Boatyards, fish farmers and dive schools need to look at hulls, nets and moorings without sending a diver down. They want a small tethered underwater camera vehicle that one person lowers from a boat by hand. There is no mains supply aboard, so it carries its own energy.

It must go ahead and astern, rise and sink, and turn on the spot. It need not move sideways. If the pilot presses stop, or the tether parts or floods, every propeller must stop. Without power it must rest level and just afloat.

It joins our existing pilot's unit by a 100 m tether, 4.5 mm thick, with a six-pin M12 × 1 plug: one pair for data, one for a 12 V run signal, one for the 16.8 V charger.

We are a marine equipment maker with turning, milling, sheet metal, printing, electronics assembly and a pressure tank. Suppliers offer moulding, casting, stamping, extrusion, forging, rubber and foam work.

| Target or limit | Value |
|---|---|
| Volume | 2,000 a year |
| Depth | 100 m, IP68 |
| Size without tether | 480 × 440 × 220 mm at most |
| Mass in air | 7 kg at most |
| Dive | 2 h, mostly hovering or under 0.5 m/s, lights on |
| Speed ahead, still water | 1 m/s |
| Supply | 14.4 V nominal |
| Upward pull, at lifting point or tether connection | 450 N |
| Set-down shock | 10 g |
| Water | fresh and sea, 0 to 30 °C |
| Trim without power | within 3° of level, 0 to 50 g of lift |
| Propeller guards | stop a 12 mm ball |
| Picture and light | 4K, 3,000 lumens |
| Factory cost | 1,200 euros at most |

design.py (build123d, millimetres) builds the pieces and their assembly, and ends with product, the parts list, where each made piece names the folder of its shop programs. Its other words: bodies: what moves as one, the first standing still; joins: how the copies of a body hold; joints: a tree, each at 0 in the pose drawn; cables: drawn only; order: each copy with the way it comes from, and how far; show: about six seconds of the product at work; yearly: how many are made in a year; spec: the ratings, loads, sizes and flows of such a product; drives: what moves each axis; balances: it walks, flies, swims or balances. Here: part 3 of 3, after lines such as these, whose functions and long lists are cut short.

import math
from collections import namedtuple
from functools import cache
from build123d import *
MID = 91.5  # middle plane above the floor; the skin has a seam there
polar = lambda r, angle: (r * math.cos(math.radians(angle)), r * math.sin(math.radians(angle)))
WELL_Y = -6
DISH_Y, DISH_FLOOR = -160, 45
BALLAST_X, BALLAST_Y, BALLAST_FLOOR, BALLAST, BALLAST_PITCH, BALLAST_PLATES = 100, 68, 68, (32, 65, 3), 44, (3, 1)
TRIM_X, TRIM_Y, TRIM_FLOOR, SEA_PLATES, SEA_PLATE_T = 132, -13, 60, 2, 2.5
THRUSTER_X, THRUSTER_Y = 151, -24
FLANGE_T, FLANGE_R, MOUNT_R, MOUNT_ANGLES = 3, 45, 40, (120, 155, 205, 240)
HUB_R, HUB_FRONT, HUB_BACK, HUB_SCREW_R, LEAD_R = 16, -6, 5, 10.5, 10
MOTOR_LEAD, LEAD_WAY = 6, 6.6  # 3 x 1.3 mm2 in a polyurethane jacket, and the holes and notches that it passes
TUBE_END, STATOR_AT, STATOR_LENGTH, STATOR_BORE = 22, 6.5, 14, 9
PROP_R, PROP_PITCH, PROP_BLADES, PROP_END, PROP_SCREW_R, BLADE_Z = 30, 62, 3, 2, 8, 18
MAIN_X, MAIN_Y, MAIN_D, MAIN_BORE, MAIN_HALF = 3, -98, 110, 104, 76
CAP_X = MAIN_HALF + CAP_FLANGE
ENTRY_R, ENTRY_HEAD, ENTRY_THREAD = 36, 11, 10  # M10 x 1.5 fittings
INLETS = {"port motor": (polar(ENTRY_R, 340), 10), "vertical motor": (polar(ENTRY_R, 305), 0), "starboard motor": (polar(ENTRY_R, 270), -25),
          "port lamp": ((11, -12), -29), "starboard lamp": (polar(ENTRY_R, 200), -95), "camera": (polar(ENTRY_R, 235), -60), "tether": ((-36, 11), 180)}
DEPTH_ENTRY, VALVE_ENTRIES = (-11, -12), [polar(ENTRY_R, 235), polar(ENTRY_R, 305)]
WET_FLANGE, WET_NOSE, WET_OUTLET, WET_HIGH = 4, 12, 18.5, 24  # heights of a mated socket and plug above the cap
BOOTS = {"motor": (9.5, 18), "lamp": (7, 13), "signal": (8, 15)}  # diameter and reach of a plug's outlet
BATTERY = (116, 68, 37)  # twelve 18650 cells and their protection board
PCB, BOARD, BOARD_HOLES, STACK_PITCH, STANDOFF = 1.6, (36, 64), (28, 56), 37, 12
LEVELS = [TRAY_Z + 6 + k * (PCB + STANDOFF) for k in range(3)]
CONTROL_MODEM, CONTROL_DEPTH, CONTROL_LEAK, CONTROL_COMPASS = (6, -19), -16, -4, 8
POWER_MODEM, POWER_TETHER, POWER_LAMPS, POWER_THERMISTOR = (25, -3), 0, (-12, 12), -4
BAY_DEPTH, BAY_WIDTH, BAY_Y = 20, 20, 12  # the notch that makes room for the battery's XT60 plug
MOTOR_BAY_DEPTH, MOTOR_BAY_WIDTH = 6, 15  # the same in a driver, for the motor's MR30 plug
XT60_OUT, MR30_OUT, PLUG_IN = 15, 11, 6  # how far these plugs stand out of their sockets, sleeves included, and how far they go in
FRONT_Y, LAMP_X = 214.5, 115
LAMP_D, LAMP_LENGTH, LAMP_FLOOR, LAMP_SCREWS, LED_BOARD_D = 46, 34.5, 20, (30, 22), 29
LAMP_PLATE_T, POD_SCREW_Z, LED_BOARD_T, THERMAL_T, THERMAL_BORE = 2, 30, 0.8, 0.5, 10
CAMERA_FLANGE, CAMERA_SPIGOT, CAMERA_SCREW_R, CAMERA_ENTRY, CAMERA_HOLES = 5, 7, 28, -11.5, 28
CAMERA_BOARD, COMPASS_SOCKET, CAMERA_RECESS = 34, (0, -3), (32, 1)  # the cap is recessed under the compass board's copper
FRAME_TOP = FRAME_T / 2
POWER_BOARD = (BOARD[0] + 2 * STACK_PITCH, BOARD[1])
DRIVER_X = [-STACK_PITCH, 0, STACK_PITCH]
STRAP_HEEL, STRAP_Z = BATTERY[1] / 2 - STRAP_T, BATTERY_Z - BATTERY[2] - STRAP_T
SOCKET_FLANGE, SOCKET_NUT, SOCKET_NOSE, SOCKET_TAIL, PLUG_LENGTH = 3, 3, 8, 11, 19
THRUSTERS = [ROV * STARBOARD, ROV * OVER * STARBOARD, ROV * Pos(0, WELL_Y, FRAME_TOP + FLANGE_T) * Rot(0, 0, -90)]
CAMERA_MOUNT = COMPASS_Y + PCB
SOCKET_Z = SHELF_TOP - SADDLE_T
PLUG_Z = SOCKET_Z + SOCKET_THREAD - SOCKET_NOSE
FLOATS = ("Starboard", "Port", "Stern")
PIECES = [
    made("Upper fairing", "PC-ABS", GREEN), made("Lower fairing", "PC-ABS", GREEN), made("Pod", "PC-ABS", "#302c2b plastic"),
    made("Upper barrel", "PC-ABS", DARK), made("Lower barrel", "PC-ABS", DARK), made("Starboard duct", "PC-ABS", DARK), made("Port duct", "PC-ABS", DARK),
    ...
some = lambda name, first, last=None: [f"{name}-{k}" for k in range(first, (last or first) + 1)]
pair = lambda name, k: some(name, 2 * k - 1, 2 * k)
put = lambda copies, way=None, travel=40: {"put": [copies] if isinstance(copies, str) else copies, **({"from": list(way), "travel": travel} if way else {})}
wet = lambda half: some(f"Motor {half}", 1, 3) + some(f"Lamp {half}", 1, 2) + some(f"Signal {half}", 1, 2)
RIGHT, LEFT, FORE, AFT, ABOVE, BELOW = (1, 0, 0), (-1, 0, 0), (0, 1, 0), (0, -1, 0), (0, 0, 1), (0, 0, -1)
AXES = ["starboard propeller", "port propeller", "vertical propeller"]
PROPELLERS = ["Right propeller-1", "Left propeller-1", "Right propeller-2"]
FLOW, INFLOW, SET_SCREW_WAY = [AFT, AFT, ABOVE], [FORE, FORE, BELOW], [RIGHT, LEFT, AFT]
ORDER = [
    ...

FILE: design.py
    {"group": "main housing", "steps": [
        put("Main cap-1"), put("Main O-ring-3", RIGHT, 16), put("Main O-ring-4", RIGHT, 10), put(some("Entry O-ring", 1, 7) + ["Entry O-ring-13"], LEFT, 5),
        put("Depth sensor-1", LEFT, 12), put(wet("socket"), LEFT, 14), put(some("Bulkhead nut", 1, 7), RIGHT, 12), put("@tray", RIGHT, 15), put(some("Tray screw", 1, 2), RIGHT, 130),
        put("Battery pad-1", BELOW, 60), put("Battery-1", BELOW, 60), put("Battery strap-1", BELOW, 60), put(some("Strap screw", 1, 4), BELOW, 50),
        put(["Desiccant-1", "Leak probe-1"], BELOW, 20),
        put(some("Driver pad", 1, 3), ABOVE, 55), put(some("Motor driver", 1, 3), ABOVE, 55), put(some("Standoff", 1, 12), ABOVE, 55), put("@power board", ABOVE, 45),
        put(some("Standoff", 13, 20) + some("Board screw", 1, 4), ABOVE, 45), put(["@control board", "Modem-1"], ABOVE, 35), put(some("Board screw", 5, 12), ABOVE, 30),
        put("Main tube-1", RIGHT, 150), put("@blind cap", RIGHT, 20)]},
    {"group": "saddle", "steps": [put("Saddle-1"), put("Clinch nut M6-1", BELOW, 70), put("Tether socket-1", BELOW, 60), put("Socket nut-1", ABOVE, 30)]},
    {"group": "upper barrel", "steps": [put("Upper barrel-1"), put(some("Insert", 11, 14), BELOW, 12)]},
    {"group": "upper fairing", "steps": [put("Upper fairing-1"), put(some("Insert", 1, 10), BELOW, 45)]},
    {"group": "lower fairing", "steps": [put("Lower fairing-1"), put(some("Insert", 15, 22), BELOW, 40), *[put(f"Ballast-{k + 1}", BELOW, 35) for k in range(sum(BALLAST_PLATES))],
                                         put(some("Ballast screw", 1, 4), BELOW, 40)]},
    put("Frame-1"), put(some("Clinch nut M3", 3, 4), ABOVE, 5), put(some("Clinch nut M3", 1, 2) + some("Clinch nut M3", 5, 8) + some("Clinch nut M4", 1, 4), BELOW, 5),
    put("@main housing", BELOW, 60), put("@saddle", ABOVE, 60), put(some("Saddle screw", 1, 2), RIGHT, 20), put(some("Saddle screw", 3, 4), LEFT, 20), put(some("Saddle screw", 5, 8), ABOVE, 70),
    put("@thruster 3", ABOVE, 60), put(some("Thruster screw", 5, 8), ABOVE, 45),
    put("@camera", FORE, 70), put(some("Camera screw", 1, 2), AFT, 12),
    put("@upper barrel", ABOVE, 60), put("Lower barrel-1", BELOW, 60), put(some("Fairing screw", 11, 14), BELOW, 60),
    put(["@lamp 1", "@lamp 2"], FORE, 220), put(some("Lamp screw", 1, 4), AFT, 14),
    put(["@rear drive 1", "@rear drive 2"], AFT, 130), put(some("Thruster screw", 1, 2), ABOVE, 70), put(some("Thruster screw", 3, 4), BELOW, 70), put(wet("plug"), LEFT, 10),
    put(["Starboard float-1", "Port float-1"], ABOVE, 70), put("Stern float-1", BELOW, 60),
    put("@lower fairing", BELOW, 130), put("@upper fairing", ABOVE, 100), put(some("Fairing screw", 1, 10), BELOW, 130),
    put(some("Nacelle screw", 1, 4), BELOW, 50), put(["Starboard duct-1", "Port duct-1"], AFT, 160), put(some("Duct screw", 1, 2), AFT, 60),
    put("Eye-1", ABOVE, 40), *[put(f"Sea plate-{k + 1}", BELOW, 35) for k in range(2 * SEA_PLATES)], put(some("Trim screw", 1, 4), BELOW, 40),
    put("Tether plug-1", ABOVE, 50),
]

JOINS = [[f"Insert-{k}", "Upper fairing-1" if k <= 10 else "Upper barrel-1" if k <= 14 else "Lower fairing-1", "press"] for k in range(1, 23)]
JOINS += [[f"Duct insert-{k}", f"Motor base-{k}", "press"] for k in (1, 2)]
JOINS += [[nut, "Frame-1", "press"] for nut in some("Clinch nut M3", 1, 8) + some("Clinch nut M4", 1, 4)] + [["Clinch nut M6-1", "Saddle-1", "press"]]
JOINS += [[nut, "Tray-1", "press"] for nut in some("Clinch nut M3", 9, 12) + some("Clinch standoff", 1, 12)]
JOINS += [join for k in (1, 2, 3) for join in (*[[bush, f"Motor base-{k}", "press"] for bush in pair("Bush", k)], [f"Stator-{k}", f"Motor base-{k}", "glue"],
                                               [f"Shaft-{k}", f"Rotor hub-{k}", "press"], [f"Magnet ring-{k}", f"Rotor hub-{k}", "glue"])]
JOINS += [[socket, "Power board-1", "solder"] for socket in some("Driver socket", 1, 3)] + [["Control socket-1", "Control board-1", "solder"]]
JOINS += [[f"Thermal pad-{k}", f"{side}-{k}", "glue"] for k in (1, 2) for side in ("Lamp body", "LED board")] + [[f"{side} float-1", "Frame-1", "glue"] for side in FLOATS]
JOINS += [["Desiccant-1", "Battery strap-1", "glue"], ["Leak probe-1", "Battery strap-1", "glue"], *[[name, "Tray-1", "glue"] for name in ["Battery pad-1", *some("Driver pad", 1, 3)]]]


def lead(d, colour, *corners):
    """A cable along these corners, which are rounded to a little over three diameters."""
    points = [Vector(c) + Vector(0, 0, MID) for c in corners]
    ways = [(b - a).normalized() for a, b in zip(points, points[1:])]
    through, radius = [(points[0], ways[0])], 3.1 * d
    for corner, a, b in zip(points[1:], ways, ways[1:]):
        half = math.radians(a.get_angle(b)) / 2
        reach, bulge = radius * math.tan(half), radius / math.cos(half) - radius
        through += [(corner - a * reach, a), *[(corner + (b - a).normalized() * bulge, (a + b).normalized())] * (half > 0.4), (corner + b * reach, b)]
    through.append((points[-1], ways[-1]))
    through = through[:1] + [now for before, now in zip(through, through[1:]) if (now[0] - before[0]).length > 1]
    return {"d": d, "finish": f"{colour} rubber", "through": [["vehicle", [round(v, 2) for v in at], [round(v, 3) for v in way]] for at, way in through]}


def from_plug(name, kind, run):
    """The end of a wet plug's outlet, and a corner on its line, run from the plug's axis."""
    (y, z), angle = INLETS[name]
    return inside(*[(-CAP_X - WET_OUTLET, y + dy, z + dz) for dy, dz in (polar(BOOTS[kind][1], angle), polar(run, angle))])


def phase_core(name, layer, k):
    """One of the three tails (k = -1, 0, 1) from a motor's socket to its driver. The drivers' tails run in layers: up beside the cap, then along the boards' fore edge."""
    (y, z), x, rise, pin_x = INLETS[name][0], -60.1 - CORE_PITCH * layer, LOW + CORE_PITCH * layer, DRIVER_X[layer] + 3.5 * k
    lane = MOTOR_MOUTH + MR30_OUT + 8.5 + CORE_PITCH * k
    near = lane - 4 * (layer > 0)
    across, up = polar(CORE_PITCH * k, (-55, -42, -20)[layer])
    knee = [(x, near, -4 - k)] * (layer < 2)
    passing = [(-48, near, rise), (DRIVER_X[layer] - 27, lane, rise), (DRIVER_X[layer] - 14, lane, LOW)] * (layer > 0)
    return inside((TAIL_X, y + across, z + up), (x, y + across, z + up), *knee, (x, near, rise), *passing, (pin_x, lane, LOW), (pin_x, MOTOR_MOUTH - PLUG_IN, LOW))


inside = lambda *corners: [(MAIN_X + x, MAIN_Y + y, z) for x, y, z in corners]  # counted from the middle of the main housing
to_port = lambda corners: [(-x, y, z) for x, y, z in corners]
tail = lambda spot, x, *corners: inside((TAIL_X, *spot), (x, *spot), *corners)  # from a fitting's inner end
TAIL_X, EDGE_X, MOTOR_MOUTH = ENTRY_THREAD - 3 - CAP_X, POWER_BOARD[0] / 2, BOARD[1] / 2 - MOTOR_BAY_DEPTH
CORE_PITCH, PACK_TURN = 2.2, EDGE_X - BAY_DEPTH + XT60_OUT + 14
LOW, HIGH, TOP_ROW = [level + PCB + 2.7 for level in LEVELS]  # the axes of sockets that face out
LEAD_TURN = 20.6  # how far ahead of a thruster's flange its lead has turned square to the shaft
REAR_MOTOR = [(THRUSTER_X - LEAD_R, THRUSTER_Y + LEAD_TURN, 0), (THRUSTER_X - LEAD_R, THRUSTER_Y - STATOR_AT, 0)]
WELL_LEAD_Z = FRAME_TOP + FLANGE_T - LEAD_TURN
TO_LAMP = [(112, 12, -26), (110, 45, -9), (LAMP_X, 110, -3.5), (LAMP_X, 148, -3.5), (LAMP_X, 162, 0), (LAMP_X, FRONT_Y - LAMP_FLOOR + THERMAL_T, 0)]

# Rails: battery 14.4 V, 48 A at most, by two 4 mm2 leads and an XT60 plug to the power board. There three 15 A fuses and P-FETs feed the motor drivers (eight header pins a pole),
#   and a 5 A fuse and a fourth P-FET feed the two lamp drivers (1.4 A each) and the 5 V 2 A converter for control board, modem, camera and compass, which make their own 3.3 V.
# Charging: a 16.8 V 2 A charger plugs in where the tether does, and reaches the pack by two pins of their own, a diode that keeps them dead, and a 3 A fuse. Its plug grounds the run pin.
# Motors: one sensorless driver each, 14 A peak, by an MR30 plug, three 1.3 mm2 tails, a wet plug and the motor's lead; commands come through the headers. No brakes or encoders.
# Lamps: a wet plug each. The water cools them; out of it, a thermal breaker on each LED board opens at 77 C.
# Sensors: depth (I2C lead) and leak probe (two wires) on the control board, which carries the gyroscope. The camera's eight cores take Ethernet and 5 V from the modem,
#   and the compass's I2C from the control board. The pack's thermistor plugs into the power board; from 55 C the controller eases the thrust, before the pack's protection opens.
# Stop: the pilot's unit sends 12 V, 10 mA down two cores of the tether, through its switch and stop button, which short the pair when off. Under 8 V a comparator opens
#   all four P-FETs. The vehicle puts no voltage on these pins, so water in the plug or a parted tether can only stop it. The controller also stops 2.5 s after it loses the link.
CABLES = [
    lead(4.5, "#e3c81c", (0, DISH_Y, PLUG_Z + PLUG_LENGTH), (0, DISH_Y, 80), (10, -162, 108), (27, -165, 143), (48, -169, 161), (72, -174, 165), (98, -180, 156),
         (126, -187, 136), (177, -200, 92), (225, -225, 50), (274, -260, -3), (334, -290, -70)),
    # In the water
    lead(4.5, "black", *from_plug("tether", "signal", 30.2), (-40, DISH_Y, 12), (0, DISH_Y, 12), (0, DISH_Y, SOCKET_Z - SOCKET_TAIL)),
    lead(MOTOR_LEAD, "black", *from_plug("port motor", "motor", 61.7), (-119, *REAR_MOTOR[0][1:]), *to_port(REAR_MOTOR)),
    lead(MOTOR_LEAD, "black", *from_plug("starboard motor", "motor", 46), (50, -56, -52), (104, *REAR_MOTOR[0][1:]), *REAR_MOTOR),

    lead(MOTOR_LEAD, "black", *from_plug("vertical motor", "motor", 48), (-55, 48, -22), (0, 48, WELL_LEAD_Z),
         (0, WELL_Y + LEAD_R, WELL_LEAD_Z), (0, WELL_Y + LEAD_R, FRAME_TOP + FLANGE_T + STATOR_AT)),
    lead(4, "black", *from_plug("port lamp", "lamp", 19), (-97, -22, -21), *to_port(TO_LAMP)),
    lead(4, "black", *from_plug("starboard lamp", "lamp", 38), (97, -135, -50), (100, -60, -45), *TO_LAMP),
    lead(5, "black", *from_plug("camera", "signal", 41), (-95, -40, -65), (-55, 55, -36), (0, 85, CAMERA_ENTRY), (0, CAMERA_MOUNT + STANDOFF, CAMERA_ENTRY)),
    # In the camera housing
    lead(1.2, "white", (0, CAMERA_MOUNT + 2, CAMERA_ENTRY), (0, CAMERA_MOUNT + 10, CAMERA_ENTRY), (0, CAMERA_MOUNT + 10, COMPASS_SOCKET[1]), (0, CAMERA_MOUNT + 4.3, COMPASS_SOCKET[1])),
    # In the main housing
    *[lead(4.5, colour, *inside((40, BATTERY[1] / 2 + 2.2, z), (PACK_TURN, 39, z), (PACK_TURN, y, HIGH + 1.4), (EDGE_X - BAY_DEPTH - PLUG_IN - 2, y, HIGH + 1.4)))
      for colour, y, z in (("red", BAY_Y - 3.6, -17), ("black", BAY_Y + 3.6, -8))],
    *[lead(2, colour, *phase_core(name, layer, k)) for layer, name in enumerate(("starboard motor", "vertical motor", "port motor")) for k, colour in ((-1, "blue"), (0, "white"), (1, "green"))],
    lead(2.4, "black", *tail(INLETS["tether"][0], -64.5, (-64.5, -22, HIGH), (-64.5, POWER_TETHER, HIGH), (-EDGE_X, POWER_TETHER, HIGH))),
    lead(1.4, "red", *tail(INLETS["starboard lamp"][0], -61.5, (-61.5, -27, 10), (-61.5, POWER_LAMPS[0], HIGH), (-EDGE_X, POWER_LAMPS[0], HIGH))),
    lead(1.4, "red", *tail(INLETS["port lamp"][0], -67, (-67, 27, -4), (-62, 27, 15), (-61.5, POWER_LAMPS[1], HIGH), (-EDGE_X, POWER_LAMPS[1], HIGH))),
    lead(2.4, "black", *tail(INLETS["camera"][0], -60, (-60, -43, -17), (-60, -43, 20), (-60, -20, 44), (-30, -10, 44), (-20, -10, TOP_ROW), (-13, -10, TOP_ROW))),
    lead(1.2, "white", *tail(INLETS["camera"][0], -63, (-63, -41, -16), (-61, -40, 19), (-61, -17, 42), (-61, CONTROL_COMPASS, TOP_ROW), (-EDGE_X, CONTROL_COMPASS, TOP_ROW))),
    lead(1.2, "white", *tail(DEPTH_ENTRY, -59.5, (-59.5, -30, -3), (-59.5, -30, 24), (-60.5, CONTROL_DEPTH, TOP_ROW), (-EDGE_X, CONTROL_DEPTH, TOP_ROW))),
    lead(1.2, "blue", *inside((-36, 0, STRAP_Z - 5), (-46, 0, STRAP_Z - 5), (-57, -28.5, -40.5), (-57.5, -38, -26), (-57.5, -37, -4), (-59, -36, 20), (-63, -20, 33),
                              (-62, CONTROL_LEAK, TOP_ROW), (-EDGE_X, CONTROL_LEAK, TOP_ROW))),
    lead(1.2, "white", *inside((BATTERY[0] / 2, POWER_THERMISTOR, -14), (63, POWER_THERMISTOR, -14), (63, POWER_THERMISTOR, HIGH), (EDGE_X, POWER_THERMISTOR, HIGH))),
    lead(1.4, "red", *inside((*POWER_MODEM, HIGH + 1.6), (*POWER_MODEM, TOP_ROW), (13, POWER_MODEM[1], TOP_ROW))),
    lead(1.1, "white", *inside((CONTROL_MODEM[0] - STACK_PITCH, CONTROL_MODEM[1], TOP_ROW + 1.6), (CONTROL_MODEM[0] - STACK_PITCH, CONTROL_MODEM[1], TOP_ROW + 8),
                               (-20, -16, TOP_ROW), (-13, -16, TOP_ROW))),
]

TOP_SPEED = 5000 * 6  # 5,000 rpm
product = {
    "name": "Tethered camera ROV with three thrusters",
    "yearly": 2000,
    "pieces": {name: piece for entry in PIECES for name, piece in entry.items()},
    "bodies": {"vehicle": ["Frame-1"], **{axis: [f"{name}-{k}" for name in ("Shaft", "Rotor hub", "Magnet ring", "Collar", "Set screw")] + [PROPELLERS[k - 1]] + pair("Propeller screw", k)
                                          for k, axis in enumerate(AXES, 1)}},
    "joins": JOINS,
    "joints": [{"name": axis, "type": "hinge", "on": "vehicle", "moves": axis, "at": list((at * Pos(0, 0, BLADE_Z)).position), "axis": list(way)} for axis, at, way in zip(AXES, THRUSTERS, FLOW)],
    "drives": [{"joint": axis, "by": [f"Stator-{k}", f"Magnet ring-{k}"], "rated": 0.24, "peak": 0.3, "speed": TOP_SPEED} for k, axis in enumerate(AXES, 1)],
    "balances": True,  # it swims; in water the floats above and the ballast below keep it level without power
    "cables": CABLES,
    "order": ORDER,
    "show": [{"light": True, "seconds": 0.5},
             {"move": {AXES[2]: -1440}, "seconds": 1.5, "steady": True},
             {"move": {AXES[0]: -1800, AXES[1]: 1800}, "seconds": 2, "steady": True},
             {"move": {AXES[0]: -2880, AXES[1]: 720}, "seconds": 1, "steady": True},
             {"move": {AXES[0]: -3600, AXES[1]: 1440, AXES[2]: 0}, "seconds": 1.5, "steady": True}],
    "spec": {"grams": 5760, "volts": 14.4, "ip": 68, "run_hours": 2, "loads": [{"on": copy, "newtons": 450, "way": [0, 0, 1]} for copy in ("Eye-1", "Tether socket-1")]},
}
